Small shops, caterers, caretakers and householders move boxes and sacks in two ways. A tall stack goes on a sack truck, which one person tips back and wheels through a door. Long or loose goods go on a flat cart, which is pushed. Most of these users have neither the money nor the floor space for both. We want one convertible hand truck that does both jobs.

It works indoors and in yards, on paving, gravel and 10 mm door sills. It is left in damp sheds, is often rained on, and is used by people who never read a manual. It has to stand by itself in a narrow gap when put away.

This is a cheap product, sold through many web shops against similar goods, so cost weighs heavily in every choice. We plan 20,000 a year.

The maker is a general metal goods firm. It has sheet cutting and presswork, tube and wire working, machining, several kinds of welding, painting and plastic moulding. It buys castings, forgings, rubber goods, plating and standard hardware from the trade.

| Need | Target or limit |
|---|---|
| Load as a sack truck | 200 kg, resting evenly on the toe plate |
| Load as a cart | 200 kg, spread over the deck |
| Toe plate | at least 300 mm wide and 125 mm deep ahead of the frame |
| Top of handle, upright | 1,350 mm or less at the lowest, 1,500 mm or more at the highest |
| Deck | at least 800 x 300 mm, no higher than 320 mm, level within 2 degrees |
| Top of handle as a cart | 900 to 1,150 mm |
| Overall width | 600 mm or less |
| Depth when stored upright | 325 mm or less |
| Mass | 18 kg or less |
| Changing over | by hand, no tools |

---

## What 200 kg does to the truck

The load is 1,960 N. Upright, I take it on the middle of the toe plate, 87.5 mm ahead of the hinge. The axle lies 137 mm behind the hinge, so tipping needs 1,960 x 0.2245 = 440 N m. That is about 410 N at the lowest grip and 290 N at the highest. I use 400 N as the general handle load, for pushing the cart too.

As a cart, a load centred 532 mm up the frame, a little nearer the castors than mid-deck, puts about half its weight on them, 484 N each.

## One frame, two sets of wheels

The frame is a ladder of two upright tubes. Two large wheels sit behind its foot and two castors behind its top. Laid on its back, it becomes the deck, and the toe plate becomes the end stop.

| Question | Option | Result |
|---|---|---|
| Handle for the cart | leave it in the rails | the grip lies below the deck, under 320 mm; 900 is needed |
| | hinge it at the frame's end | 400 N at 580 mm above the deck is 116 N m a side; a latch 30 mm from its pivot sees 3.9 kN |
| | **lift it out and drop it into sockets** | the same moment over a 105 mm sleeve is 1.1 kN |
| Storage depth | fixed toe plate, 125 mm deep | 125 + 280 for frame and wheels = 405 mm; 325 is allowed |
| | **folding toe plate** | 284 mm |
| Main wheels | 200 mm | a 10 mm sill needs a push of 0.48 of the wheel load |
| | **255 mm, with a springy tyre** | 0.42, and the tyre softens gravel |

The wheels stand outside the rails. Rails 344 mm over their outsides, two 88 mm tyres and 5 mm of clearance a side make 530 mm overall.

## A handle that fits two places

The handle is a loop of 26 x 1.5 mm tube sliding in 30 x 1.5 mm rails, with 1 mm of play before coating. Five holes at 110 mm pitch give 440 mm of travel. At the top setting 176 mm of leg stays in the rail. There, 200 N per leg acting 729 mm above the rail gives 146 N m, or 218 MPa. In the sockets the lever is 800 mm, which gives 239 MPa.

The sockets are the same tube at the same spacing, so the same legs and pins fit. A sprung wire pin on each side crosses tube and leg, and its tail snaps over the tube. A spring pin across each rail catches the handle at its lowest setting.

All these cross holes run sideways. Fore-and-aft bending therefore finds them at the neutral axis.

## A toe plate that folds without touching the floor

The plate needs a stop that carries 1,960 x 0.0875 = 171.5 N m. Bearing against the ends of the rails, 15 mm from the hinge, it would push with 11.4 kN. I bend the plate's heel up instead, so that it bears on the back of a foot bar 38 to 47 mm above the hinge. The force is then at most 4.5 kN.

The bend is struck about the hinge, so nothing dips below the floor in folding. Folded, the heel lies flat and the truck stands on it.

Disc springs at the ends of the hinge rod press washers on the frame's knuckles. Two faces at 800 N, with friction of 0.1 at 6 mm radius, hold about 1 N m. The folded plate's own weight, 2.3 kg at 9 mm, needs 0.2 N m.

## Keeping the deck from sagging

Cross bars 25 x 10 x 1.5 mm are light, but one bar alone under 1,960 N sees 143 N m with its ends free to turn. That is 527 MPa, well past yield. A spine tube lies along all three, level with the rails' load face. If they share equally, each sees 176 MPa. The spine also holds up narrow boxes.

The rails see 484 N x 414 mm = 200 N m, or 220 MPa. Tipping gives 214 MPa where the upper stay joins, and a 400 N pull at the highest grip would give 294.

The axle is 5/8 inch bar on a V of stays at each side. The wheel's 980 N acts 64 mm outside the stays, which makes 63 N m and 160 MPa.

## Materials and processes at 20,000 a year

| Pieces | Material | Process | What it asks of the shape |
|---|---|---|---|
| Rails, sockets, spine, bars, stays | S355 tube | saw, drill, cope in jigs | stock sizes; a vent in each closed bar and stay |
| Handle | S355 tube | CNC bending, drilling | one bend radius of 157 mm; holes in the straights |
| Axle | S355 bright bar | crop, chamfer, cross drill | slides into 16 mm bearings unmachined; ends masked from powder |
| Toe plate | S355, 4 mm | stamp, bend, mill the front bevel | rounded corners |
| Gussets, wheel guards, carrier, hub flanges | S355, 2.5 to 8 mm | stamp | rounded corners; holes away from edges |
| Hinge knuckles | S235 | saw or turn; ream in line after welding | bores masked from powder |
| Hinge rod | S355 | turn, thread, black zinc | plain 8 mm bar |
| Rim halves | DC01, 2 mm | draw, trim, pierce | generous radii; one die for both halves |
| Hubs | S235 tube | turn | bearing seats clear of the weld |
| Lock pins | spring steel wire | wire forming, zinc | inside radii above the wire size |

The frame and toe plate are MIG welded and powder coated. The rims are split and bolted, so the tyre goes on without levers.

**Bought:** foam tyres of size 4.10/3.50-4, 16 x 35 x 11 bearings, 100 mm stem castors with brakes, rated at 100 kg, disc springs, spring pins, split pins, the spine plug and fasteners.

## Order of assembly

1. Weld foot bar, rails, frame knuckles, cross bars and spine.
2. Add stays, axle, collars, guards, gussets, sockets and carrier. Ream the hinge and coat.
3. Weld, ream and coat the toe plate with its knuckles. Offer it up from below, pass the greased rod through and tighten the set screw.
4. Fit the spine plug, handle stops, handle and lock pins, then the hinge washers, springs and nuts.
5. Bolt on the castors.
6. Weld each hub to its flange, bore the outboard seat, coat, and press in the bearings. Build rims and tyre round it.
7. Slide the wheels on between washers and fit the split pins.

## Check against the brief

| Target | Verdict |
|---|---|
| 200 kg upright | met by calculation for a load even on the plate: toe plate 235 MPa, rail 214 (294 under a 400 N pull at the highest grip), foot bar 190, axle 160, against 355 |
| 200 kg as a cart | met by calculation for a spread load: rails 220 MPa (332 if a sill at the castors stops a 400 N push: 231 N x 0.414 m + 200 N x 1.034 m), handle 239, carrier up to 108 with a castor swung inwards (484 N x 69 mm / 309 mm³) |
| Toe plate | met: 345 x 145 mm |
| Handle, upright | met: 1,210 to 1,650 mm |
| Deck | met: 904 x 344 mm, 274 to 280 high, 0.4 degrees off level |
| Handle as a cart | met: 1,047 mm |
| Width | met: 530 mm |
| Stored depth | met: 284 mm, standing on heel and tyres, its centre of mass about midway between hinge and axle |
| Mass | 16.7 kg, taking 1.2 kg for each foam tyre and 0.55 kg for each castor; that the four together weigh no more than 1.2 kg above this is to be checked |
| No tools | no step takes a tool; that a hand can draw the pins is to be tested |
| 10 mm sills, gravel | to be tested on the tyres; missed by a full cart moved slowly, whose 100 mm castors need about 0.75 x 968 = 730 N at a sill, against a push of 400, and by a full sack truck, at 0.42 x 1,960 = 820 N. Even 200 mm castors would need 0.48 x 968 = 465 N, so I ask the buyer: may full loads need a ramp at sills? |
| Damp and rain | not shown: most steel is coated or plated, but axle ends and hinge bores have only grease, the bearings only shields and the handle stops only blacking; how these hold against rust is to be tested |
| No manual | not shown: to be tried with users; load limits need marks, which aren't in the model yet |
| Cheap | not costed; to be done before release |

The weak spots, all open until mended or allowed by the buyer, who hasn't answered:

- **Deep, heavy boxes.** The plate yields if the full 200 kg is centred more than about 117 mm ahead of the rails; on its very edge the stress is 429 MPa. A box 300 mm deep has its centre 5 mm past the edge and needs a hand on it. A thicker plate would cost mass and slide under loads less easily. At 5 mm it would see 275 MPa on its edge, for 0.6 kg more; the foot bar, at 347 there, needs more wall too.
- **A point load on the deck.** All the weight on one spot of the spine could take the cross bar beneath it past yield. How far the rails and the spine relieve it is still to be worked out and tested; past 355 MPa, the bars must be deeper.
- **The castor end.** A full load centred 100 mm from the end of the deck puts up to 171 kg on the two castors, and the truck itself about 6 kg more. Castors of 80 kg would be overloaded, so they are rated at 100 kg each. With that on a castor swung towards the middle, the carrier sees 981 N x 69 mm = 68 N m. At 6 mm thick that would be 389 MPa, past yield; at 8 mm it is 219. A full load at that end must still lie midway between the rails, or one castor bears too much; that needs stronger castors or a marked limit.
- **Shocks.** The toe plate yields at 1.5 times the resting load, the cart's rails at 1.6, the axle at a little over twice. What gravel adds, and the welds' fatigue, must be worked out.
- **Short sockets.** They hold 105 mm of leg, against 176 mm or more in the rails. Longer ones are needed if the grip rocks.
- **No catch on the toe plate.** A hard foot push on the axle, with no hand on the handle, can tip a folded truck forward. It needs a foot further ahead, which isn't drawn yet.
- **Brakes that need a foot.** Loaded, the cart can run away on a slope, so both castors have brakes, which cost more; their hold on a slope is to be tested. The castors can swing towards each other, so they stand 224 mm apart, which leaves room for pedals reaching 105 mm from the stem. When the truck has just been laid down, and after a pull backwards, the pedals lie under the deck, and the cart must be pushed forward a little to bring them out.
- **Foam tyres.** With air in the tyre, a rim half can fly off when the rim bolts are undone, so the tyres are foam. Each bears up to 108 kg, half of load and truck, and is ordered for 120; load rating, mass and ride on gravel are to be checked.

## Runaway carts and flying rims

Against these, the model that follows has braked castors and foam tyres. It has nothing to help full loads over a sill. The buyer's answer on that holds up its release, and so do the weak spots and the tests of brakes and tyres.

design.py (build123d, millimetres) builds the pieces and their assembly, and ends with product, the parts list, where each made piece names the folder of its shop programs. Its other words: bodies: what moves as one, the first standing still; joins: how the copies of a body hold; joints: a tree, each at 0 in the pose drawn; after: joints that move first; holds_by: the pair that keeps a setting, or hand, or load; stops: copies that meet at the end of a range; rolls: how it runs on the floor; order: each copy with the way it comes from, and how far; show: about six seconds of the product at work; comes_out: pulls right out; along: threaded on before the wire is fixed; limbs: a latch, tab or flap that bends as part of its piece; carries: the load of its use; yearly: how many are made in a year; spec: the ratings, loads, sizes and flows of such a product.

FILE: design.py
"""Convertible hand truck, 200 kg. The rails stand on x = 0, the toe plate points to -x and the axle runs along y."""
from functools import cache
from math import cos, radians, sin, sqrt, tan

from build123d import *


LOAD, HAND = 1960, 400  # newtons: the rating, and the pull on the handle that tips it up
UP = (Align.CENTER, Align.CENTER, Align.MIN)
DOWN = (Align.CENTER, Align.CENTER, Align.MAX)
SIDES = (-1, 1)

# Standard parts
M8_WASHER, M16_WASHER = (8.4, 16, 1.6), (17, 30, 3)  # ISO 7089: bore, outside, thickness
AXLE_WASHER = (17, 28, 2.5)  # ISO 7092 M16, clear of the bearing's outer ring
M8_NUT = (8, 13, 6.8, 9.2)  # ISO 7040: thread, flats, hexagon's height, height
M10_NUT = (10, 15, 10, 21.8, 1.5)  # DIN 6923: thread, flats, height, flange, its edge
M8_BOLT = (8, 13, 5.3, 22)  # ISO 4017: thread, flats, head's height, length
SET_SCREW = (6, 10, 3)  # ISO 4026: thread, length, key
DISC_D, DISC_BORE, DISC_T, DISC_H = 16, 8.2, 0.9, 1.05  # DIN 2093 A, pressed to this height from 1.25 with 800 N
STOP_D, STOP_L, STOP_WALL, STOP_CHAMFER, STOP_SLOT = 4, 30, 0.8, 0.75, 0.48  # ISO 8752 spring pin
AXLE_SPLIT_PIN = (3.6, 7.1, 8, 25, 4)  # ISO 1234: legs, eye, eye's height, length, long leg
BEARING_BORE, BEARING_D, BEARING_W, INNER_RING_D = 16, 35, 11, 22  # ball bearing 16 x 35 x 11

# Handle
HEIGHT, HANDLE_W, HANDLE_D, KNEE_Z, LEAN = 1210, 340, 26, 942, 17.5
HANDLE_L, HANDLE_WALL, LEG_CHAMFER = 918, 1.5, 0.5
STROKE, SETTINGS = 440, 5  # holes in the legs
PIN_Z, PIN_HOLE = 760, 4.5  # the sockets take this size too, not a wider one, so that the tail catches
LEG_Y = (HANDLE_W - HANDLE_D) / 2  # also the radius of all three bends
LEG_END = HEIGHT - HANDLE_L
LEG_HOLES = [PIN_Z - i * STROKE / (SETTINGS - 1) for i in range(SETTINGS)]
KNEE_CUT = LEG_Y * tan(radians(LEAN / 2))
LEG_LOWER = KNEE_Z - KNEE_CUT - LEG_END
LEG_UPPER = (HEIGHT - HANDLE_D / 2 - KNEE_Z) / cos(radians(LEAN)) - LEG_Y - KNEE_CUT

# Lock pin; the far rail has one like it
WIRE, WIRE_R, WIRE_CHAMFER, PIN_OUT, PIN_SLANT, TAIL_SLANT = 3.5, 6, 0.5, 19, 35, 10
PIN_TIP, TAIL_PAST, TAIL_FLARE, TAIL_END, TAIL_L, TAIL_SPRING = 36, 6, 25, 8, 40, 1.7
PIN_DRAW = PIN_TIP + HANDLE_D / 2 + 0.5  # frees the handle

# Frame
TUBE_D, RAIL_TOP = 30, 908
TUBE_WALL, RAIL_FOOT = 1.5, 4  # the handle has 1 mm of play, and the open foot drains
STOP_Z = LEG_END - STOP_D / 2  # a spring pin across each rail stops the handle at its lowest setting
BOX_WALL, BOX_R, COPE_END = 1.5, 2.5, 5  # rectangular tube; the tips of a cope end so far from the rail's axis
VENT_D, VENT_AT = 3, 80  # in the underside of each tube that is welded shut
BAR_L = 2 * (LEG_Y - COPE_END)
FOOT_H, FOOT_Z = 15, 62
BAR_LOW, BAR_PITCH = 255, 277
BARS, BAR_W, BAR_T = 3, 25, 10
BAR_X = (TUBE_D - BAR_T) / 2
SPINE_WALL, PLUG_HEAD, PLUG_DEEP = 1.2, 3, 11
SPINE_D, SPINE_X, SPINE_Z = TUBE_D - BAR_T, -BAR_T / 2, FOOT_Z + FOOT_H / 2  # lies on the cross bars, flush with the load face
SPINE_L = BAR_LOW + (BARS - 1) * BAR_PITCH + BAR_W / 2 + PLUG_DEEP + PLUG_HEAD - SPINE_Z  # the plug sits clear of the top weld
CORNER_R = 2
GUARD_X, GUARD_Z, GUARD_W, GUARD_H, GUARD_T, GUARD_R = -10, 70, 85, 140, 2.5, 12
GUARD_Y = LEG_Y + sqrt((TUBE_D / 2) ** 2 - GUARD_X**2)
SOCKET_X, SOCKET_Z, SOCKET_L = 25, 946, 105
SOCKET_HOLE = SOCKET_L - (LEG_HOLES[-1] - LEG_END)  # meets a leg's last hole when the leg bottoms
GUSSET_TOP, GUSSET_LOW, GUSSET_SLOPE, GUSSET_NOSE = 905, 844, 48, 27
GUSSET_T = 3  # a plate on each side of a rail, so that the socket can't twist
CARRIER_L, CARRIER_W, CARRIER_R, CARRIER_HOLE = 360, 40, 5, 11
CARRIER_T = 8  # bears 100 kg on a castor that is swung inwards
CARRIER_X = SOCKET_X + SOCKET_L
DRAIN_D = 10  # under each socket; wide enough to punch

# Toe plate and its hinge. The heel is bent up about the hinge, so it never dips below the floor:
# let down, it bears on the back of the foot bar; folded, it is the foot that the truck stands on.
TOE_W, TOE_T, TOE_R, TOE_FRONT, FOLD = 345, 4, 20, -160, 90
TOE_EDGE, TOE_BEVEL = 1.5, 30  # a lead-in that gets under the load
SHOULDER_X, HEEL_TOP, HEEL_R = -17, 66, 4
HINGE_R = TUBE_D / 2  # of the bend and the toe knuckles, so that heel and plate lie flush with the rails' back and front
HINGE_Z = TOE_T + HINGE_R
ROD_D, ROD_L, ROD_THREAD = 8, 380, 15
KNUCKLE_GAP, FRAME_KNUCKLE_D, FRAME_KNUCKLE_L, TOE_KNUCKLE_L = 1, 16, 38, 16
FRAME_BORE, TOE_BORE = 8.1, 8.05  # reamed in line after welding; the rod turns in the first and stands in the second
HINGE_END = LEG_Y + FRAME_KNUCKLE_L / 2
HEEL_W = 2 * (LEG_Y - KNUCKLE_GAP) - FRAME_KNUCKLE_L

# Wheel: a 4.10/3.50-4 foam tyre on the seats and flanges of a 4 inch split rim
TYRE_D, TYRE_W, TREAD, BLOCKS, BLOCK_GAP = 255, 88, 3, 28, 3  # the gap in degrees
TREAD_ROWS = [(-6, 6, 0), (9, 21, 0.5), (24, 44, 0), (47, 70, 0)]  # degrees round the section from the crown, and stagger
WALL_RIBS, WALL_RIB = (76, 106), 0.8  # rings on the side walls, in degrees likewise
SECTION_X = TYRE_D / 2 - TREAD - TYRE_W / 2
BEAD_D, RIM_W, RIM_D, RIM_R, RIM_LIP_D, RIM_LIP = 100, 55, 124, 4.5, 116, 45
RIM_T = 2
BOLT_CIRCLE, BOLT_HOLE = 68, 9
HUB_D, HUB_WALL, HUB_OUT, HUB_IN, HUB_CHAMFER = 40, 4, 12, 45, 0.5
RIM_HOLE, FLANGE_HOLE = HUB_D + 1, HUB_D + 0.4  # the rims go on after coating, the flange before
SEAT_D = BEARING_D - 0.03  # P7 press fit
FLANGE_R, FLANGE_T = 9.5, 5
FLANGE_W = BOLT_CIRCLE / sqrt(2) + 2 * FLANGE_R
WIDTH, WHEEL_TURN = 530, {-1: -8, 1: 45}
WHEEL_Y = (WIDTH - TYRE_W) / 2

# Axle
AXLE_X, AXLE_Z, AXLE_L, AXLE_CHAMFER = 137, TYRE_D / 2, 490, 1
AXLE_D = 5 / 8 * IN  # bright bar, which slides into the 16 mm bearings unmachined
AXLE_HOLE, END_PLAY = 4, 0.4  # the play is on both sides of each loose washer
AXLE_PIN_Y = WHEEL_Y + HUB_OUT + AXLE_WASHER[2] + AXLE_HOLE / 2 + 2 * END_PLAY  # a split pin keeps each wheel on
STAY_RISE, STAY_FALL = 51, -35  # slopes of the stays, which are of the cross bars' tube
STAY_START, STAY_END = 6.5, 9.5  # sawn so far from the axes of axle and rail, then coped
COLLAR_Y = LEG_Y + BAR_W / 2  # a washer welded to both stays; the fixture places it from the split pin's hole

# Castor: 100 mm wheel, M10 stem
CASTOR_Y, CASTOR_D, CASTOR_W, CASTOR_H, TRAIL = 112, 100, 26, 121, 24
PEDAL_REACH, PEDAL_W = 105, 26  # less than CASTOR_Y, as the castors can swing towards each other
STEM_D, STEM_L, CUP_D, CUP_H, KING_D = 10, 20, 50, 8.5, 12
FORK_D, FORK_W, FORK_T, FORK_TOP, FORK_PLAY, SKIRT, EYE_R = 53, 37, 2.5, -9, 0.3, 9, 11
CASTOR_AXLE = (-TRAIL, CASTOR_D / 2 - CASTOR_H)


def tube(d, wall, length):
    with BuildPart() as piece:
        with BuildSketch():
            Circle(d / 2)
            Circle(d / 2 - wall, mode=Mode.SUBTRACT)
        extrude(amount=length)
    return piece.part


def cross_drilled(part, d, heights):
    with BuildPart() as piece:
        add(part)
        with Locations(*[Location((0, 0, z), (90, 0, 0)) for z in heights]):
            Hole(d / 2)
    return piece.part


def box_section(w, h):
    with BuildSketch() as section:
        RectangleRounded(w, h, BOX_R)
        RectangleRounded(w - 2 * BOX_WALL, h - 2 * BOX_WALL, BOX_R - BOX_WALL, mode=Mode.SUBTRACT)
    return section.sketch


# ---- Frame

def sleeve(length, mouth):
    """Takes a handle leg; the mouth (0 below, -1 above) is countersunk, which takes off the burr and leads the leg in."""
    with BuildPart() as piece:
        add(tube(TUBE_D, TUBE_WALL, length))
        chamfer(piece.edges().group_by(Axis.Z)[mouth].sort_by(SortBy.RADIUS)[0], LEG_CHAMFER)
    return piece.part


def make_rail():
    rail = sleeve(RAIL_TOP - RAIL_FOOT, -1)
    for d, z in ((FRAME_KNUCKLE_D, HINGE_Z), (STOP_D, STOP_Z), (PIN_HOLE, PIN_Z)):
        rail = cross_drilled(rail, d, [z - RAIL_FOOT])
    return rail


def make_socket():
    return cross_drilled(sleeve(SOCKET_L, 0), PIN_HOLE, [SOCKET_HOLE])


def make_spine():
    return tube(SPINE_D, SPINE_WALL, SPINE_L)


def coped_bar(w, h, x):
    """Lies so far behind the rails' axes, and is coped to both."""
    with BuildPart() as bar:
        with BuildSketch(Plane.XZ):
            add(box_section(w, h))
        extrude(amount=BAR_L / 2, both=True)
        with Locations(*[(-x, s * LEG_Y) for s in SIDES]):
            Hole(TUBE_D / 2)
        with Locations((0, VENT_AT, 0)):
            Cylinder(VENT_D / 2, h, align=DOWN, mode=Mode.SUBTRACT)
    return bar.part


def make_cross_bar():
    return coped_bar(BAR_T, BAR_W, BAR_X)


def make_foot_bar():
    """Joins the rail feet and carries the spine; the toe plate's heel bears on its back."""
    return coped_bar(TUBE_D, FOOT_H, 0)


def rail_from_stay(slope):
    """Where the rail lies, seen from a stay that runs along z from the axle."""
    return Location((0, 0, AXLE_X / cos(radians(slope))), (0, 90 - slope, 0))


def stay(slope):
    """The axle is its origin and bears in its coped end, which is welded along both faces."""
    rail = rail_from_stay(slope)
    with BuildPart() as strut:
        with BuildSketch(Plane.XY.offset(STAY_START)):
            add(box_section(BAR_T, BAR_W))
        extrude(amount=rail.position.Z)
        split(bisect_by=Plane(rail * Plane.YZ.offset(STAY_END).location))
        with Locations(rail):
            Hole(TUBE_D / 2)
        with Locations(Location((0, 0, VENT_AT), (0, 90, 0))):
            Cylinder(VENT_D / 2, BAR_T, align=DOWN, mode=Mode.SUBTRACT)
    return cross_drilled(strut.part, AXLE_D, [0])


def make_upper_stay():
    return stay(STAY_RISE)


def make_lower_stay():
    return stay(STAY_FALL)


def make_axle():
    with BuildPart() as axle:
        Cylinder(AXLE_D / 2, AXLE_L)
        chamfer(axle.edges().filter_by(GeomType.CIRCLE), AXLE_CHAMFER)
    return cross_drilled(axle.part, AXLE_HOLE, [s * AXLE_PIN_Y for s in SIDES])


def gusset_corners():
    low, top = SOCKET_Z - GUSSET_LOW, SOCKET_Z - GUSSET_TOP
    return [(0, -top), (0, -low), (low / tan(radians(GUSSET_SLOPE)), 0), (GUSSET_NOSE, 0)]


def make_gusset():
    """Laps one side of a rail and of a socket up to their middles, which cross at its origin."""
    with BuildPart() as gusset:
        with BuildSketch() as outline:
            Polygon(*gusset_corners(), align=None)
            fillet(outline.vertices(), CORNER_R)
        extrude(amount=GUSSET_T)
    return gusset.part


def make_wheel_guard():
    with BuildPart() as guard:
        with BuildSketch() as outline:
            Rectangle(GUARD_W, GUARD_H, align=(Align.MIN, Align.MIN))
            fillet(outline.vertices().group_by(Axis.X)[-1], GUARD_R)
            fillet(outline.vertices().group_by(Axis.X)[0], CORNER_R)
        extrude(amount=GUARD_T)
    return guard.part


def make_castor_carrier():
    with BuildPart() as carrier:
        with BuildSketch():
            RectangleRounded(CARRIER_W, CARRIER_L, CARRIER_R)
        extrude(amount=CARRIER_T)
        with GridLocations(0, 2 * CASTOR_Y, 1, 2):
            Hole(CARRIER_HOLE / 2)
        with GridLocations(0, 2 * LEG_Y, 1, 2):
            Hole(DRAIN_D / 2)
    return carrier.part


# ---- Toe plate

def toe_outline(heel):
    """Corners and their radii; the heel runs back between the rails to that x."""
    half = [(TOE_FRONT, TOE_W / 2, TOE_R), (SHOULDER_X, TOE_W / 2, HEEL_R), (SHOULDER_X, HEEL_W / 2, HEEL_R), (heel, HEEL_W / 2, HEEL_R)]
    return [(x, -y, r) for x, y, r in half] + half[::-1]


def make_toe_plate():
    with BuildPart() as toe:
        with BuildSketch() as outline:
            Polygon(*[corner[:2] for corner in toe_outline(0)], align=None)
            fillet(outline.vertices().group_by(Axis.X)[0], TOE_R)
            fillet(outline.vertices().filter_by_position(Axis.X, SHOULDER_X, SHOULDER_X), HEEL_R)
        extrude(amount=TOE_T)
        revolve(toe.faces().sort_by(Axis.X)[-1], Axis((0, 0, HINGE_Z), (0, -1, 0)), 90)
        extrude(toe.faces().sort_by(Axis.Z)[-1], amount=HEEL_TOP - HINGE_Z)
        fillet(toe.edges().filter_by(Axis.X).group_by(Axis.Z)[-1], HEEL_R)
        with Locations(Location((TOE_FRONT, 0, TOE_EDGE), (0, -TOE_BEVEL, 0))):
            Box(2 * TOE_R, TOE_W, TOE_T, align=UP, mode=Mode.SUBTRACT)
    return toe.part


def make_frame_knuckle():
    """Passes through a rail's foot and is welded round on both sides."""
    return tube(FRAME_KNUCKLE_D, (FRAME_KNUCKLE_D - FRAME_BORE) / 2, FRAME_KNUCKLE_L)


def make_toe_knuckle():
    """Welded into the heel's bend."""
    return tube(2 * HINGE_R, HINGE_R - TOE_BORE / 2, TOE_KNUCKLE_L)


def make_middle_knuckle():
    """Its set screw makes the rod turn with the plate."""
    with BuildPart() as knuckle:
        add(make_toe_knuckle())
        with Locations(Location((0, 0, TOE_KNUCKLE_L / 2), (0, 90, 0))):
            Cylinder(SET_SCREW[0] / 2, HINGE_R, align=UP, mode=Mode.SUBTRACT)
    return knuckle.part


def make_hinge_rod():
    """M8 at both ends: lock nuts press disc springs and washers on the frame knuckles, whose friction keeps the plate folded."""
    with BuildPart() as rod:
        Cylinder(ROD_D / 2, ROD_L)
        chamfer(rod.edges().filter_by(GeomType.CIRCLE), AXLE_CHAMFER)
    return rod.part


# ---- Handle and lock

def make_handle():
    with BuildPart() as handle:
        with BuildLine(Plane.XZ.offset(LEG_Y)) as leg:
            lower = Line((0, 0), (0, LEG_LOWER))
            knee = JernArc(lower @ 1, lower % 1, LEG_Y, -LEAN)
            PolarLine(knee @ 1, LEG_UPPER, 90 - LEAN)
        with BuildLine() as path:
            add([leg.line, Pos(Y=2 * LEG_Y) * leg.line])
            end = leg.vertices().sort_by(Axis.Z)[-1]
            TangentArc(Vector(end), Vector(end) + (0, 2 * LEG_Y, 0), tangent=(sin(radians(LEAN)), 0, cos(radians(LEAN))))
        with BuildSketch(Plane((0, -LEG_Y, 0))):
            Circle(HANDLE_D / 2)
            Circle(HANDLE_D / 2 - HANDLE_WALL, mode=Mode.SUBTRACT)
        sweep(path=path.wire())
        chamfer([face.outer_wire().edge() for face in handle.faces().filter_by(GeomType.PLANE)], LEG_CHAMFER)
    return cross_drilled(handle.part, PIN_HOLE, [z - LEG_END for z in LEG_HOLES])


def pin_corners():
    """From the tip: through the rail, out to the finger loop, back past the rail, and a lead-in. The rail is the origin."""
    def way(angle):
        return Vector(0, 1).rotate(Axis.Z, angle)
    knee, touch = Vector(0, -PIN_OUT), way(TAIL_SLANT - 90) * (TUBE_D + WIRE) / 2
    loop = Vector(Axis(knee, way(PIN_SLANT + 180)).intersect(Axis(touch, way(TAIL_SLANT))))
    neck = touch + way(TAIL_SLANT) * TAIL_PAST
    return [Vector(0, PIN_TIP), knee, loop, neck, neck + way(-TAIL_FLARE) * TAIL_END]


def make_lock_pin():
    """The straight leg goes through rail and handle; the tail springs over the rail and keeps it in."""
    with BuildPart() as pin:
        with BuildLine():
            FilletPolyline(*pin_corners(), radius=WIRE_R)
        with BuildSketch(Plane.XZ.offset(-PIN_TIP)):
            Circle(WIRE / 2)
        sweep()
        chamfer([face.outer_wire().edge() for face in pin.faces().filter_by(GeomType.PLANE)], WIRE_CHAMFER)
    return pin.part


# ---- Wheel: the axis is z, outboard is +z, and the tyre's middle lies on z = 0

@cache
def dish(depth):
    """Section of all that lies on the open side of a rim half, from that depth under its tyre face."""
    lip = RIM_D / 2 + 15
    rise = RIM_W / 2 + (lip - RIM_LIP_D / 2) * tan(radians(RIM_LIP))
    with BuildSketch() as room:
        with BuildLine():
            FilletPolyline((-10, 0), (BEAD_D / 2, 0), (BEAD_D / 2, RIM_W / 2), (RIM_LIP_D / 2, RIM_W / 2), (lip, rise),
                           radius=[RIM_R + RIM_T, RIM_R, RIM_R + RIM_T])
            Polyline((lip, rise), (lip, TYRE_W), (-10, TYRE_W), (-10, 0))
        make_face()
        if depth:
            offset(amount=-depth)
    return room.sketch


def make_rim_half():
    with BuildPart() as rim:
        with BuildSketch(Plane.XZ):
            add(dish(0))
            add(dish(RIM_T), mode=Mode.SUBTRACT)
            with Locations((RIM_HOLE / 2, 0)):
                Rectangle((RIM_D - RIM_HOLE) / 2, RIM_W, align=(Align.MIN, Align.MIN), mode=Mode.INTERSECT)
        revolve(axis=Axis.Z)
        with PolarLocations(BOLT_CIRCLE / 2, 4, 45):
            Hole(BOLT_HOLE / 2)
    return rim.part


def make_hub():
    """A 16 x 35 x 11 ball bearing is pressed into each end, against a shoulder."""
    with BuildPart() as hub:
        add(tube(HUB_D, HUB_WALL, HUB_IN + HUB_OUT))
        with Locations((0, 0, 0), Location((0, 0, HUB_IN + HUB_OUT), (180, 0, 0))):
            Cylinder(SEAT_D / 2, BEARING_W, align=UP, mode=Mode.SUBTRACT)
        chamfer(hub.edges().group_by(Axis.Z)[0] + hub.edges().group_by(Axis.Z)[-1], HUB_CHAMFER)
    return hub.part


def make_hub_flange():
    """Welded to the hub on its inboard face only, so that the rim half lies flat on the other."""
    with BuildPart() as flange:
        with BuildSketch():
            RectangleRounded(FLANGE_W, FLANGE_W, FLANGE_R)
        extrude(amount=FLANGE_T)
        Hole(FLANGE_HOLE / 2)
        with PolarLocations(BOLT_CIRCLE / 2, 4, 45):
            Hole(BOLT_HOLE / 2)
    return flange.part


# ---- Bought parts

def casing():
    """Section of the tyre under its tread."""
    with BuildSketch() as section:
        with Locations((SECTION_X, 0)):
            Circle(TYRE_W / 2)
        add(dish(0), mode=Mode.SUBTRACT)
        add(dish(0).mirror(Plane.XZ), mode=Mode.SUBTRACT)
        Rectangle(BEAD_D, TYRE_W, mode=Mode.SUBTRACT)
    return section.sketch


def make_tyre():
    pitch, blocks = 360 / BLOCKS, []
    for start, end, stagger in {*TREAD_ROWS, *((-b, -a, s) for a, b, s in TREAD_ROWS)}:
        with BuildSketch(Plane.XZ) as row:
            with BuildLine():
                top, root = (CenterArc((SECTION_X, 0), TYRE_W / 2 + h, start, end - start) for h in (TREAD, -1))
                Line(top @ 0, root @ 0)
                Line(top @ 1, root @ 1)
            make_face()
        block = revolve(row.sketch, Axis.Z, pitch - BLOCK_GAP)
        blocks += [Rot(Z=(i + stagger) * pitch + 1) * block for i in range(BLOCKS)]
    with BuildPart() as tyre:
        with BuildSketch(Plane.XZ):
            add(casing())
            with Locations(*[Vector(TYRE_W / 2, 0).rotate(Axis.Z, s * a) + (SECTION_X, 0) for a in WALL_RIBS for s in SIDES]):
                Circle(WALL_RIB)
        revolve(axis=Axis.Z)
        add(blocks)
    return tyre.part


def make_bearing_outer_ring():
    with BuildPart() as ring:
        add(tube(BEARING_D, 2, BEARING_W))
        chamfer(ring.edges().filter_by(GeomType.CIRCLE).group_by(SortBy.RADIUS)[-1], 0.5)
        with Locations((0, 0, 0.5)):  # shields
            add(tube(BEARING_D - 2, (BEARING_D - 2 - INNER_RING_D) / 2 - 0.1, BEARING_W - 1))
    return ring.part


def make_bearing_inner_ring():
    return tube(INNER_RING_D, (INNER_RING_D - BEARING_BORE) / 2, BEARING_W)

def make_castor_head():
    with BuildPart() as head:
        Cylinder(CUP_D / 2 - 2, CUP_H, align=DOWN)  # upper race
        fillet(head.edges().sort_by(Axis.Z)[-1], 5)
        with Locations((0, 0, -CUP_H + 2)):
            Cylinder(CUP_D / 2, 1.5)
        Cylinder(KING_D / 2, FORK_T - FORK_TOP + 1, align=DOWN)
        with Locations((0, 0, FORK_TOP - FORK_T - 0.2)):  # lower race, riveted on
            Cylinder(KING_D + 2, 3, align=DOWN)
        Cylinder(STEM_D / 2, STEM_L, align=UP)
        chamfer(head.edges().sort_by(Axis.Z)[-1], 1)
    return head.part


def make_castor_fork():
    skirt = FORK_TOP - SKIRT
    with BuildPart() as fork:
        for inset, mode in ((0, Mode.ADD), (FORK_T, Mode.SUBTRACT)):
            with BuildPart(mode=mode) as cup:
                with BuildSketch(Plane.XY.offset(FORK_TOP - inset)):
                    Circle(FORK_D / 2 - inset)
                    Rectangle(CASTOR_D / 2 + inset, FORK_W - 2 * inset, align=(Align.MAX, Align.CENTER))
                extrude(amount=-CASTOR_H)
                fillet(cup.edges().group_by(Axis.Z)[-1], 3.5 - inset)
        with BuildSketch(Plane.XZ):  # the legs' outline
            with BuildLine():
                eye = CenterArc(CASTOR_AXLE, EYE_R, 175, 160)
                FilletPolyline(eye @ 1, (FORK_D / 2 - 12, skirt), (FORK_D, skirt), radius=14)
                Polyline((FORK_D, skirt), (FORK_D, 0), (-FORK_D / 2 - 2, 0), eye @ 0)
            make_face()
        extrude(amount=FORK_D, both=True, mode=Mode.INTERSECT)
        with Locations((0, 0, FORK_TOP)):  # brake pedal
            Box(PEDAL_REACH, PEDAL_W, FORK_T, align=(Align.MAX, Align.CENTER, Align.MAX))
        Cylinder(KING_D / 2 + 0.2, 2 * (FORK_T - FORK_TOP), mode=Mode.SUBTRACT)
        for s in SIDES:  # axle bolt and nut
            with Locations(Location((CASTOR_AXLE[0], s * FORK_W / 2, CASTOR_AXLE[1]), (-90 * s, 0, 0))):
                add(hexagon(*M8_BOLT[1:3]))
                Cylinder(M8_BOLT[0] / 2, FORK_W / 2, align=DOWN)
    return fork.part


def make_castor_wheel():
    with BuildPart() as wheel:
        Cylinder(CASTOR_D / 2, CASTOR_W)
        fillet(wheel.edges().filter_by(GeomType.CIRCLE), 2.5)
        Cylinder(0.38 * CASTOR_D, CASTOR_W, mode=Mode.SUBTRACT)
        Cylinder(0.38 * CASTOR_D, CASTOR_W - 10)  # web
        Cylinder(0.24 * CASTOR_D, CASTOR_W - 3)
        Cylinder(EYE_R, FORK_W - 2 * (FORK_T + FORK_PLAY))
        Hole(M8_BOLT[0] / 2 + 0.1)
    return wheel.part


def make_spine_plug():
    """As fitted: the ribs, which grip bores of 16 to 18, are folded back to the tube's bore."""
    bore = SPINE_D / 2 - SPINE_WALL
    with BuildPart() as plug:
        Cylinder(SPINE_D / 2, PLUG_HEAD, align=UP)
        fillet(plug.edges().sort_by(Axis.Z)[-1], 1.2)
        Cylinder(bore - 1.2, PLUG_DEEP, align=DOWN)
        with Locations(*[(0, 0, -PLUG_DEEP * k / 5) for k in range(1, 5)]):
            Cylinder(bore, 0.9)
        Cylinder(bore - 2.4, PLUG_DEEP, align=DOWN, mode=Mode.SUBTRACT)
    return plug.part


def hexagon(flats, height):
    with BuildPart() as head:
        Cylinder(0.58 * flats, height, align=UP)
        chamfer(head.edges().filter_by(GeomType.CIRCLE), 0.07 * flats)
        with BuildSketch():
            RegularPolygon(flats / 2, 6, major_radius=False)
        extrude(amount=height, mode=Mode.INTERSECT)
    return head.part


def make_bolt(d, flats, head, length):
    with BuildPart() as bolt:
        add(hexagon(flats, head))
        Cylinder(d / 2, length, align=DOWN)
        chamfer(bolt.edges().sort_by(Axis.Z)[0], 0.6)
    return bolt.part


def make_lock_nut(d, flats, body, height):
    with BuildPart() as nut:
        add(hexagon(flats, body))
        with Locations((0, 0, body)):
            Cone(0.47 * flats, 0.4 * flats, height - body, align=UP)
        Hole(d / 2)
    return nut.part


def make_flange_nut(d, flats, height, flange, edge):
    with BuildPart() as nut:
        add(hexagon(flats, height))
        Cylinder(flange / 2, edge, align=UP)
        with Locations((0, 0, edge)):
            Cone(flange / 2, flats / 2 - 0.1, edge, align=UP)
        Hole(d / 2)
    return nut.part


def make_washer(bore, d, thickness):
    return tube(d, (d - bore) / 2, thickness)


def make_disc_spring():
    with BuildPart() as disc:
        with BuildSketch(Plane.XZ):
            Polygon((DISC_D / 2, 0), (DISC_D / 2, DISC_T), (DISC_BORE / 2, DISC_H), (DISC_BORE / 2, DISC_H - DISC_T), align=None)
        revolve(axis=Axis.Z)
    return disc.part


def make_set_screw(d, length, key):
    with BuildPart() as screw:
        Cylinder(d / 2, length, align=DOWN)
        chamfer(screw.edges().sort_by(Axis.Z)[0], 0.6)
        with BuildSketch():
            RegularPolygon(key / 2, 6, major_radius=False)
        extrude(amount=-key, mode=Mode.SUBTRACT)
    return screw.part


def make_spring_pin():
    with BuildPart() as pin:
        Cylinder(STOP_D / 2, STOP_L, align=DOWN)
        chamfer(pin.edges().filter_by(GeomType.CIRCLE), STOP_CHAMFER, STOP_WALL / 2)
        Hole(STOP_D / 2 - STOP_WALL)
        Box(STOP_SLOT, STOP_D, STOP_L, align=(Align.CENTER, Align.MAX, Align.MAX), mode=Mode.SUBTRACT)
    return pin.part


def make_split_pin(d, eye, eye_h, length, longer, shaft, opened=60):
    """As fitted in a shaft at the origin: the eye seats in the hole's mouth, and the legs are bent apart close under it."""
    gap, grip = 0.01 * d, 0.865 * shaft
    r, h = (eye - d) / 2 + gap, eye_h - eye / 2
    foot_r = (h * h + gap * gap - r * r) / (2 * (r - gap))
    x, z = (foot_r + gap) * r / (foot_r + r), foot_r * h / (foot_r + r)
    with BuildPart() as pin:
        for side, leg in ((1, length + longer), (-1, length)):
            with BuildSketch() as wire:
                Circle(d / 2)
                with Locations((side * (gap - d), 0)):
                    Rectangle(2 * d, 2 * d, mode=Mode.SUBTRACT)
            with BuildLine(Plane.XZ) as path:
                shank = Line((side * gap, 0), (side * gap, -grip))
                bend = JernArc(shank @ 1, shank % 1, d, side * opened)
                Line(bend @ 1, bend @ 1 + bend % 1 * (leg - grip - bend.length))
            sweep(wire.sketch, path=path.line)
        with BuildLine(Plane.XZ) as loop:
            foot = TangentArc((-gap, 0), (-x, z), tangent=(0, 1))
            crown = TangentArc((-x, z), (x, z), tangent=foot % 1)
            TangentArc((x, z), (gap, 0), tangent=crown % 1)
        sweep(wire.sketch, path=loop.line)
    return Pos(Z=0.425 * shaft) * pin.part


if __name__ == "__main__":
    def along_y(x, y, z, s=1):
        return Location((x, s * y, z), (-90 * s, 0, 0))

    wheel = {s: along_y(AXLE_X, WHEEL_Y, AXLE_Z, s) * Rot(Z=WHEEL_TURN[s]) for s in SIDES}
    bolts = [wheel[s] * place for s in SIDES for place in PolarLocations(BOLT_CIRCLE / 2, 4, 45)]
    bearings = [wheel[s] * Pos(Z=z) for s in SIDES for z in (-HUB_IN, HUB_OUT - BEARING_W)]
    castor = {s: Location((CARRIER_X + CARRIER_T, s * CASTOR_Y, SOCKET_Z), (0, -90, 0)) for s in SIDES}
    middle = along_y(0, 0, HINGE_Z) * Rot(Z=-135)
    tyre = make_tyre()
    assembly = Compound(children=[
        Pos(Z=FOOT_Z) * make_foot_bar(),  # Foot bar-1
        *[Pos(0, s * LEG_Y, RAIL_FOOT) * make_rail() for s in SIDES],  # Rail
        *[Pos(BAR_X, 0, BAR_LOW + i * BAR_PITCH) * make_cross_bar() for i in range(BARS)],  # Cross bar
        Pos(SPINE_X, 0, SPINE_Z) * make_spine(),  # Spine-1
        Pos(SPINE_X, 0, SPINE_Z + SPINE_L) * make_spine_plug(),  # Spine plug-1
        *[Location((AXLE_X, s * LEG_Y, AXLE_Z), (0, STAY_RISE - 90, 0)) * make_upper_stay() for s in SIDES],  # Upper stay
        *[Location((AXLE_X, s * LEG_Y, AXLE_Z), (0, STAY_FALL - 90, 0)) * make_lower_stay() for s in SIDES],  # Lower stay
        along_y(AXLE_X, 0, AXLE_Z) * make_axle(),  # Axle-1
        *[Location((0, s * LEG_Y + k * (TUBE_D + GUSSET_T) / 2 + GUSSET_T / 2, SOCKET_Z), (90, 0, 0)) * make_gusset() for k in SIDES for s in SIDES],  # Gusset
        *[Location((SOCKET_X, s * LEG_Y, SOCKET_Z), (0, 90, 0)) * make_socket() for s in SIDES],  # Socket
        Location((CARRIER_X, 0, SOCKET_Z), (0, 90, 0)) * make_castor_carrier(),  # Castor carrier-1
        *[Plane((GUARD_X - (s + 1) * GUARD_T / 2, s * GUARD_Y, GUARD_Z), (0, s, 0), (s, 0, 0)).location * make_wheel_guard() for s in SIDES],  # Wheel guard
        *[along_y(0, HINGE_END - FRAME_KNUCKLE_L, HINGE_Z, s) * make_frame_knuckle() for s in SIDES],  # Frame knuckle
        *[along_y(0, HEEL_W / 2 - TOE_KNUCKLE_L, HINGE_Z, s) * make_toe_knuckle() for s in SIDES],  # Toe knuckle
        middle * Pos(Z=-TOE_KNUCKLE_L / 2) * make_middle_knuckle(),  # Middle knuckle-1
        middle * Location((ROD_D / 2 + SET_SCREW[1], 0, 0), (0, 90, 0)) * make_set_screw(*SET_SCREW),  # Set screw-1
        make_toe_plate(),  # Toe plate-1
        along_y(0, 0, HINGE_Z) * make_hinge_rod(),  # Hinge rod-1
        *[along_y(0, HINGE_END, HINGE_Z, s) * make_washer(*M8_WASHER) for s in SIDES],  # Rod washer
        *[along_y(0, HINGE_END + M8_WASHER[2], HINGE_Z, s) * make_disc_spring() for s in SIDES],  # Disc spring
        *[along_y(0, HINGE_END + M8_WASHER[2] + DISC_H, HINGE_Z, s) * make_lock_nut(*M8_NUT) for s in SIDES],  # Rod nut
        *[Location((0, s * LEG_Y - STOP_L / 2, STOP_Z), (90, 0, 0)) * make_spring_pin() for s in SIDES],  # Handle stop
        Pos(0, 0, LEG_END) * make_handle(),  # Handle-1
        *[Location((0, s * LEG_Y, PIN_Z), (90 + 90 * s, 0, 0)) * make_lock_pin() for s in SIDES],  # Lock pin
        *[wheel[s] * tyre for s in SIDES],  # Tyre
        *[wheel[s] * Rot(X=turn) * make_rim_half() for turn in (0, 180) for s in SIDES],  # Rim half
        *[wheel[s] * Pos(Z=-HUB_IN) * make_hub() for s in SIDES],  # Hub
        *[wheel[s] * Pos(Z=-RIM_T - FLANGE_T) * make_hub_flange() for s in SIDES],  # Hub flange
        *[place * Pos(Z=RIM_T) * make_bolt(*M8_BOLT) for place in bolts],  # Rim bolt
        *[place * Rot(X=180) * Pos(Z=RIM_T + FLANGE_T) * make_washer(*M8_WASHER) for place in bolts],  # Rim washer
        *[place * Rot(X=180) * Pos(Z=RIM_T + FLANGE_T + M8_WASHER[2]) * make_lock_nut(*M8_NUT) for place in bolts],  # Rim nut
        *[place * make_bearing_outer_ring() for place in bearings],  # Bearing outer ring
        *[place * make_bearing_inner_ring() for place in bearings],  # Bearing inner ring
        *[along_y(AXLE_X, COLLAR_Y, AXLE_Z, s) * make_washer(*M16_WASHER) for s in SIDES],  # Axle collar
        *[wheel[s] * Pos(Z=z) * make_washer(*AXLE_WASHER) for z in (-HUB_IN - END_PLAY - AXLE_WASHER[2], HUB_OUT + END_PLAY) for s in SIDES],  # Axle washer
        *[Pos(AXLE_X, s * AXLE_PIN_Y, AXLE_Z) * make_split_pin(*AXLE_SPLIT_PIN, AXLE_D) for s in SIDES],  # Axle split pin
        *[castor[s] * make_castor_head() for s in SIDES],  # Castor head
        *[castor[s] * make_castor_fork() for s in SIDES],  # Castor fork
        *[castor[s] * along_y(CASTOR_AXLE[0], 0, CASTOR_AXLE[1]) * make_castor_wheel() for s in SIDES],  # Castor wheel
        *[castor[s] * Pos(Z=CARRIER_T) * make_flange_nut(*M10_NUT) for s in SIDES],  # Castor nut
    ])


S235, S355, DC01, ORANGE = "mild steel S235", "structural steel S355", "steel DC01", "#ff6a0a paint"


def made(name, material=S355, finish="black paint", **more):
    return {name: {"folder": name.lower().replace(" ", "_"), "material": material, "finish": finish, **more}}


def bought(name, what, material, finish, grams, **more):
    return {name: {"bought": what, "material": material, "finish": finish, "grams": grams, **more}}


def copies(name, *numbers):
    return [f"{name}-{n}" for n in numbers]


def put(names, way=None, travel=None):
    return {"put": names, **({"from": way, "travel": travel} if way else {})}


X, Y, Z, FRONT = [1, 0, 0], [0, 1, 0], [0, 0, 1], [-1, 0, 0]
TYRE = "foam tyre 4.10/3.50-4, 255 x 88, 120 kg"
BEARING = "ball bearing 16 x 35 x 11, shielded"
CASTOR = "swivel castor with brake, stem 100 x 26, M10 x 20, 100 kg"
bodies, joins, joints, order = {"frame": []}, [["Spine plug-1", "Spine-1", "press"]], [], []  # the plug grips by its bent ribs

# The frame and the toe plate are MIG welded in fixtures and then powder coated.
KNUCKLES = [*copies("Toe knuckle", 1, 2), "Middle knuckle-1"]
joins += [[a, b, "weld"] for a, others in {
    "Foot bar-1": copies("Rail", 1, 2) + ["Spine-1"], "Spine-1": copies("Cross bar", 1, 2, 3), "Toe plate-1": KNUCKLES}.items() for b in others]
order += [
    put(["Foot bar-1"]), put(copies("Rail", 1, 2), Z, SPINE_Z), put(["Frame knuckle-1"], [0, -1, 0], 45), put(["Frame knuckle-2"], Y, 45),
    put(copies("Cross bar", 1, 2, 3), X, 20), put(["Spine-1"], FRONT, 30), put(copies("Upper stay", 1, 2), X, 20), put(copies("Lower stay", 1, 2), X, 20),
    put(["Axle-1"], X, 20), put(["Axle collar-1"], [0, -1, 0], 85), put(["Axle collar-2"], Y, 85), put(copies("Wheel guard", 1, 2), FRONT, 20),
    put(copies("Gusset", 1, 2), [0, -1, 0], 20), put(copies("Socket", 1, 2), Z, 30), put(copies("Gusset", 3, 4), Y, 20), put(["Castor carrier-1"], X, 20),
    {"group": "toe", "steps": [put(["Toe plate-1"]), put(KNUCKLES, Z, 50)]}, put(["@toe"], [0, 0, -1], HEEL_TOP + 5),
    put(["Hinge rod-1"], Y, ROD_L), put(["Set screw-1"], [-1, 0, 1], 15),  # the rod goes in greased
    put(["Spine plug-1"], Z, 15), put(["Handle stop-1"], [0, -1, 0], 35), put(["Handle stop-2"], Y, 35), put(["Handle-1"], Z, RAIL_TOP - LEG_END + 10)]
bodies |= {"handle": ["Handle-1"], "toe plate": ["Toe plate-1", *KNUCKLES, "Hinge rod-1", "Set screw-1"]
           + [copy for name in ("Rod washer", "Disc spring", "Rod nut") for copy in copies(name, 1, 2)]}

for n, (s, side) in enumerate(zip(SIDES, ("near", "far")), 1):
    out, inboard, four = [0, s, 0], [0, -s, 0], range(4 * n - 3, 4 * n + 1)
    rings = [[f"Bearing outer ring-{k}", f"Bearing inner ring-{k}"] for k in (2 * n - 1, 2 * n)]
    bodies |= {
        f"{side} pin": [f"Lock pin-{n}"], f"{side} fork": [f"Castor fork-{n}"], f"{side} castor wheel": [f"Castor wheel-{n}"],
        f"{side} wheel": [f"{name}-{n}" for name in ("Tyre", "Hub", "Hub flange")] + copies("Rim half", n, n + 2) + [ring[0] for ring in rings]
        + [copy for name in ("Rim bolt", "Rim washer", "Rim nut") for copy in copies(name, *four)]}
    joins += [[f"Rail-{n}", other, "weld"] for other in
              copies("Cross bar", 1, 2, 3) + [f"{name}-{n}" for name in ("Upper stay", "Lower stay", "Wheel guard", "Frame knuckle")]]
    joins += [[f"{name}-{n}", other, "weld"] for name in ("Upper stay", "Lower stay") for other in ("Axle-1", f"Axle collar-{n}")]
    joins += [[f"{name}-{n}", gusset, "weld"] for name in ("Rail", "Socket") for gusset in copies("Gusset", n, n + 2)]
    joins += [[f"Handle stop-{n}", f"Rail-{n}", "press"], [f"Socket-{n}", "Castor carrier-1", "weld"],
              [f"Hub-{n}", f"Hub flange-{n}", "weld"], *[[ring[0], f"Hub-{n}", "press"] for ring in rings],
              *[[f"Tyre-{n}", half, "press"] for half in copies("Rim half", n, n + 2)],  # the bolted halves squeeze the foam
              [f"Axle split pin-{n}", "Axle-1", "stake"]]
    joints += [
        {"name": f"{side} wheel", "type": "hinge", "on": "frame", "moves": f"{side} wheel", "at": [AXLE_X, s * WHEEL_Y, AXLE_Z], "axis": Y},
        {"name": f"{side} swivel", "type": "hinge", "on": "frame", "moves": f"{side} fork", "at": [CARRIER_X, s * CASTOR_Y, SOCKET_Z], "axis": X, "holds_by": "load"},
        {"name": f"{side} castor wheel", "type": "hinge", "on": f"{side} fork", "moves": f"{side} castor wheel",
         "at": [CARRIER_X + CARRIER_T - CASTOR_AXLE[1], s * CASTOR_Y, SOCKET_Z - TRAIL], "axis": Y},
        {"name": f"{side} pin", "type": "slide", "on": "frame", "moves": f"{side} pin", "at": [0, s * LEG_Y, PIN_Z], "axis": out,
         "range": [0, PIN_TIP + TUBE_D], "comes_out": True, "after": {f"tail {n}": TAIL_SPRING}, "holds_by": [f"Lock pin-{n}", f"Rail-{n}"]}]
    order += [
        put([f"Lock pin-{n}"], out, PIN_TIP + TUBE_D), *[put([f"{name}-{n}"], out, 20) for name in ("Rod washer", "Disc spring", "Rod nut")],
        put([f"Castor head-{n}", f"Castor fork-{n}", f"Castor wheel-{n}"], X, 25), put([f"Castor nut-{n}"], FRONT, 20),
        {"group": f"{side} wheel", "steps": [
            put([f"Hub-{n}"]), put([f"Hub flange-{n}"], out, 25),  # the outboard seat is bored after this weld, not before
            put(rings[0], inboard, 15), put(rings[1], out, 15), put([f"Rim half-{n + 2}"], out, 55),
            put([f"Tyre-{n}"], out, 80), put([f"Rim half-{n}"], out, 50),
            put(copies("Rim bolt", *four), out, 40), put(copies("Rim washer", *four), inboard, 40), put(copies("Rim nut", *four), inboard, 40)]},
        put([f"Axle washer-{n}"], out, 85), put([f"@{side} wheel"], out, 90),  # on the greased axle
        put([f"Axle washer-{n + 2}"], out, 15), put([f"Axle split pin-{n}"], Z, 28)]

TAIL_ROOT = pin_corners()[3] + (pin_corners()[2] - pin_corners()[3]).normalized() * TAIL_L
TAILS_UP, TAILS_DOWN = ({"tail 1": lift, "tail 2": lift} for lift in (TAIL_SPRING, 0))
PINS_OUT, PINS_IN = ({"near pin": draw, "far pin": draw} for draw in (PIN_DRAW, 0))

product = {
    "name": "Convertible hand truck, 200 kg",
    "yearly": 20000,

    "pieces": {
        **made("Rail"), **made("Cross bar"), **made("Spine"), **made("Foot bar"), **made("Upper stay"), **made("Lower stay"), **made("Axle"),
        **made("Gusset"), **made("Socket"), **made("Castor carrier"), **made("Wheel guard"), **made("Frame knuckle", S235), **made("Toe knuckle", S235),
        **made("Middle knuckle", S235), **made("Toe plate"), **made("Hinge rod", finish="black zinc"), **made("Handle"),
        **made("Lock pin", "spring steel", "zinc steel"),
        **made("Rim half", DC01, ORANGE),
        **made("Hub", S235, ORANGE), **made("Hub flange", S355, ORANGE),
        **bought("Tyre", TYRE, "PU foam rubber", "black rubber", 1200),
        **bought("Bearing outer ring", BEARING, "bearing steel", "steel", 30), **bought("Bearing inner ring", BEARING, "bearing steel", "steel", 14),
        **bought("Castor head", CASTOR, "zinc steel", "zinc steel", 130,
                 threads=[{"male": True, "d": STEM_D, "pitch": 1.5, "from": [0, 0, 0], "to": [0, 0, STEM_L]}]),
        **bought("Castor fork", CASTOR, "zinc steel", "zinc steel", 205), **bought("Castor wheel", CASTOR, "rubber", "black rubber", 215),
        **bought("Castor nut", "serrated flange nut M10, class 8, zinc plated, DIN 6923", "steel, class 8", "zinc steel", 13,
                 threads=[{"male": False, "d": STEM_D, "pitch": 1.5, "from": [0, 0, 0], "to": [0, 0, M10_NUT[2]]}]),
        **bought("Spine plug", "tube end plug or cap, plug for tube dia. 20 x 1-2", "LDPE", "black plastic", 1.5),
        **bought("Disc spring", "disc spring DIN 2093 A, 16 x 8.2 x 0.9, 1010 N, zinc flake", "spring steel 51CrV4", "zinc steel", 1.05),
        **bought("Handle stop", "slotted spring pin ISO 8752 4 x 30, heavy duty, 11.24 kN", "spring steel", "blackened steel", 1.8),
        **bought("Axle collar", "washer ISO 7089 M16, unplated", S235, "black paint", 11),  # coated with the frame
        **bought("Axle washer", "small washer ISO 7092 M16, zinc plated", "mild steel", "zinc steel", 7.6),
        **bought("Axle split pin", "opened split pin ISO1234 4 x 25, in 16 mm pin, zinc-plated steel", "mild steel", "zinc steel", 2.9, set=True),
        **{name: {"bought": size, "finish": "zinc steel"} for name, size in {
            "Rim bolt": "ISO4017 M8x22", "Rim washer": "ISO7089 M8", "Rim nut": "ISO7040 M8", "Rod washer": "ISO7089 M8",
            "Rod nut": "ISO7040 M8", "Set screw": "ISO4026 M6x10"}.items()}},
    "bodies": bodies,
    "joins": joins,
    "joints": joints + [
        {"name": "handle", "type": "slide", "on": "frame", "moves": "handle", "at": [0, 0, PIN_Z], "axis": Z,
         "range": [0, RAIL_TOP - LEG_END + 10], "comes_out": True, "after": PINS_OUT, "holds_by": ["Lock pin-1", "Handle-1"]},
        {"name": "fold", "type": "hinge", "on": "frame", "moves": "toe plate", "at": [0, 0, HINGE_Z], "axis": Y,
         "range": [0, FOLD], "holds_by": ["Rod washer-1", "Frame knuckle-1"]}],
    "stops": [{"joint": "fold", "at": 0, "between": ["Toe plate-1", "Foot bar-1"]}, {"joint": "fold", "at": FOLD, "between": ["Toe plate-1", "Rail-1"]},
              {"joint": "handle", "at": 0, "between": ["Handle-1", "Handle stop-1"]}],

    "limbs": [{"name": f"tail {n}", "of": f"Lock pin-{n}", "box": [[TUBE_D / 2 - WIRE / 2, TAIL_ROOT.Y, -WIRE], [TUBE_D, PIN_TIP, WIRE]],
               "at": [TAIL_ROOT.X, s * (LEG_Y - TAIL_ROOT.Y), PIN_Z], "axis": [0, 0, s], "range": [0, TAIL_SPRING]} for n, s in enumerate(SIDES, 1)],
    "rolls": {"along": X, "wheels": [["near wheel", "Tyre-1"], ["far wheel", "Tyre-2"]]},
    "order": order,
    "show": [
        {"move": {"roll": -300, "near swivel": 360, "far swivel": 360, "near castor wheel": 720, "far castor wheel": 720}, "seconds": 1.6},
        {"move": TAILS_UP, "seconds": 0.1}, {"move": PINS_OUT, "seconds": 0.5}, {"move": {"handle": STROKE}, "seconds": 1.2},
        {"move": PINS_IN, "seconds": 0.5}, {"move": TAILS_DOWN, "seconds": 0.1},
        {"move": {"fold": FOLD}, "seconds": 1}, {"move": {"fold": 0}, "seconds": 1}],
    "carries": [{"on": ["Toe plate-1"], "newtons": LOAD}],
    "spec": {"size": [None, WIDTH, HEIGHT], "grams": 16700, "loads": [
        {"on": "Handle-1", "newtons": HAND, "way": X},
        {"joint": "fold", "newton_metres": LOAD * (TUBE_D / 2 - TOE_FRONT) / 2000},  # the load lifted on the middle of the toe plate
        {"on": "Spine-1", "newtons": LOAD, "way": X, "at": [-TUBE_D / 2, 0, BAR_LOW + BAR_PITCH]}]},  # on the middle of the platform cart
}
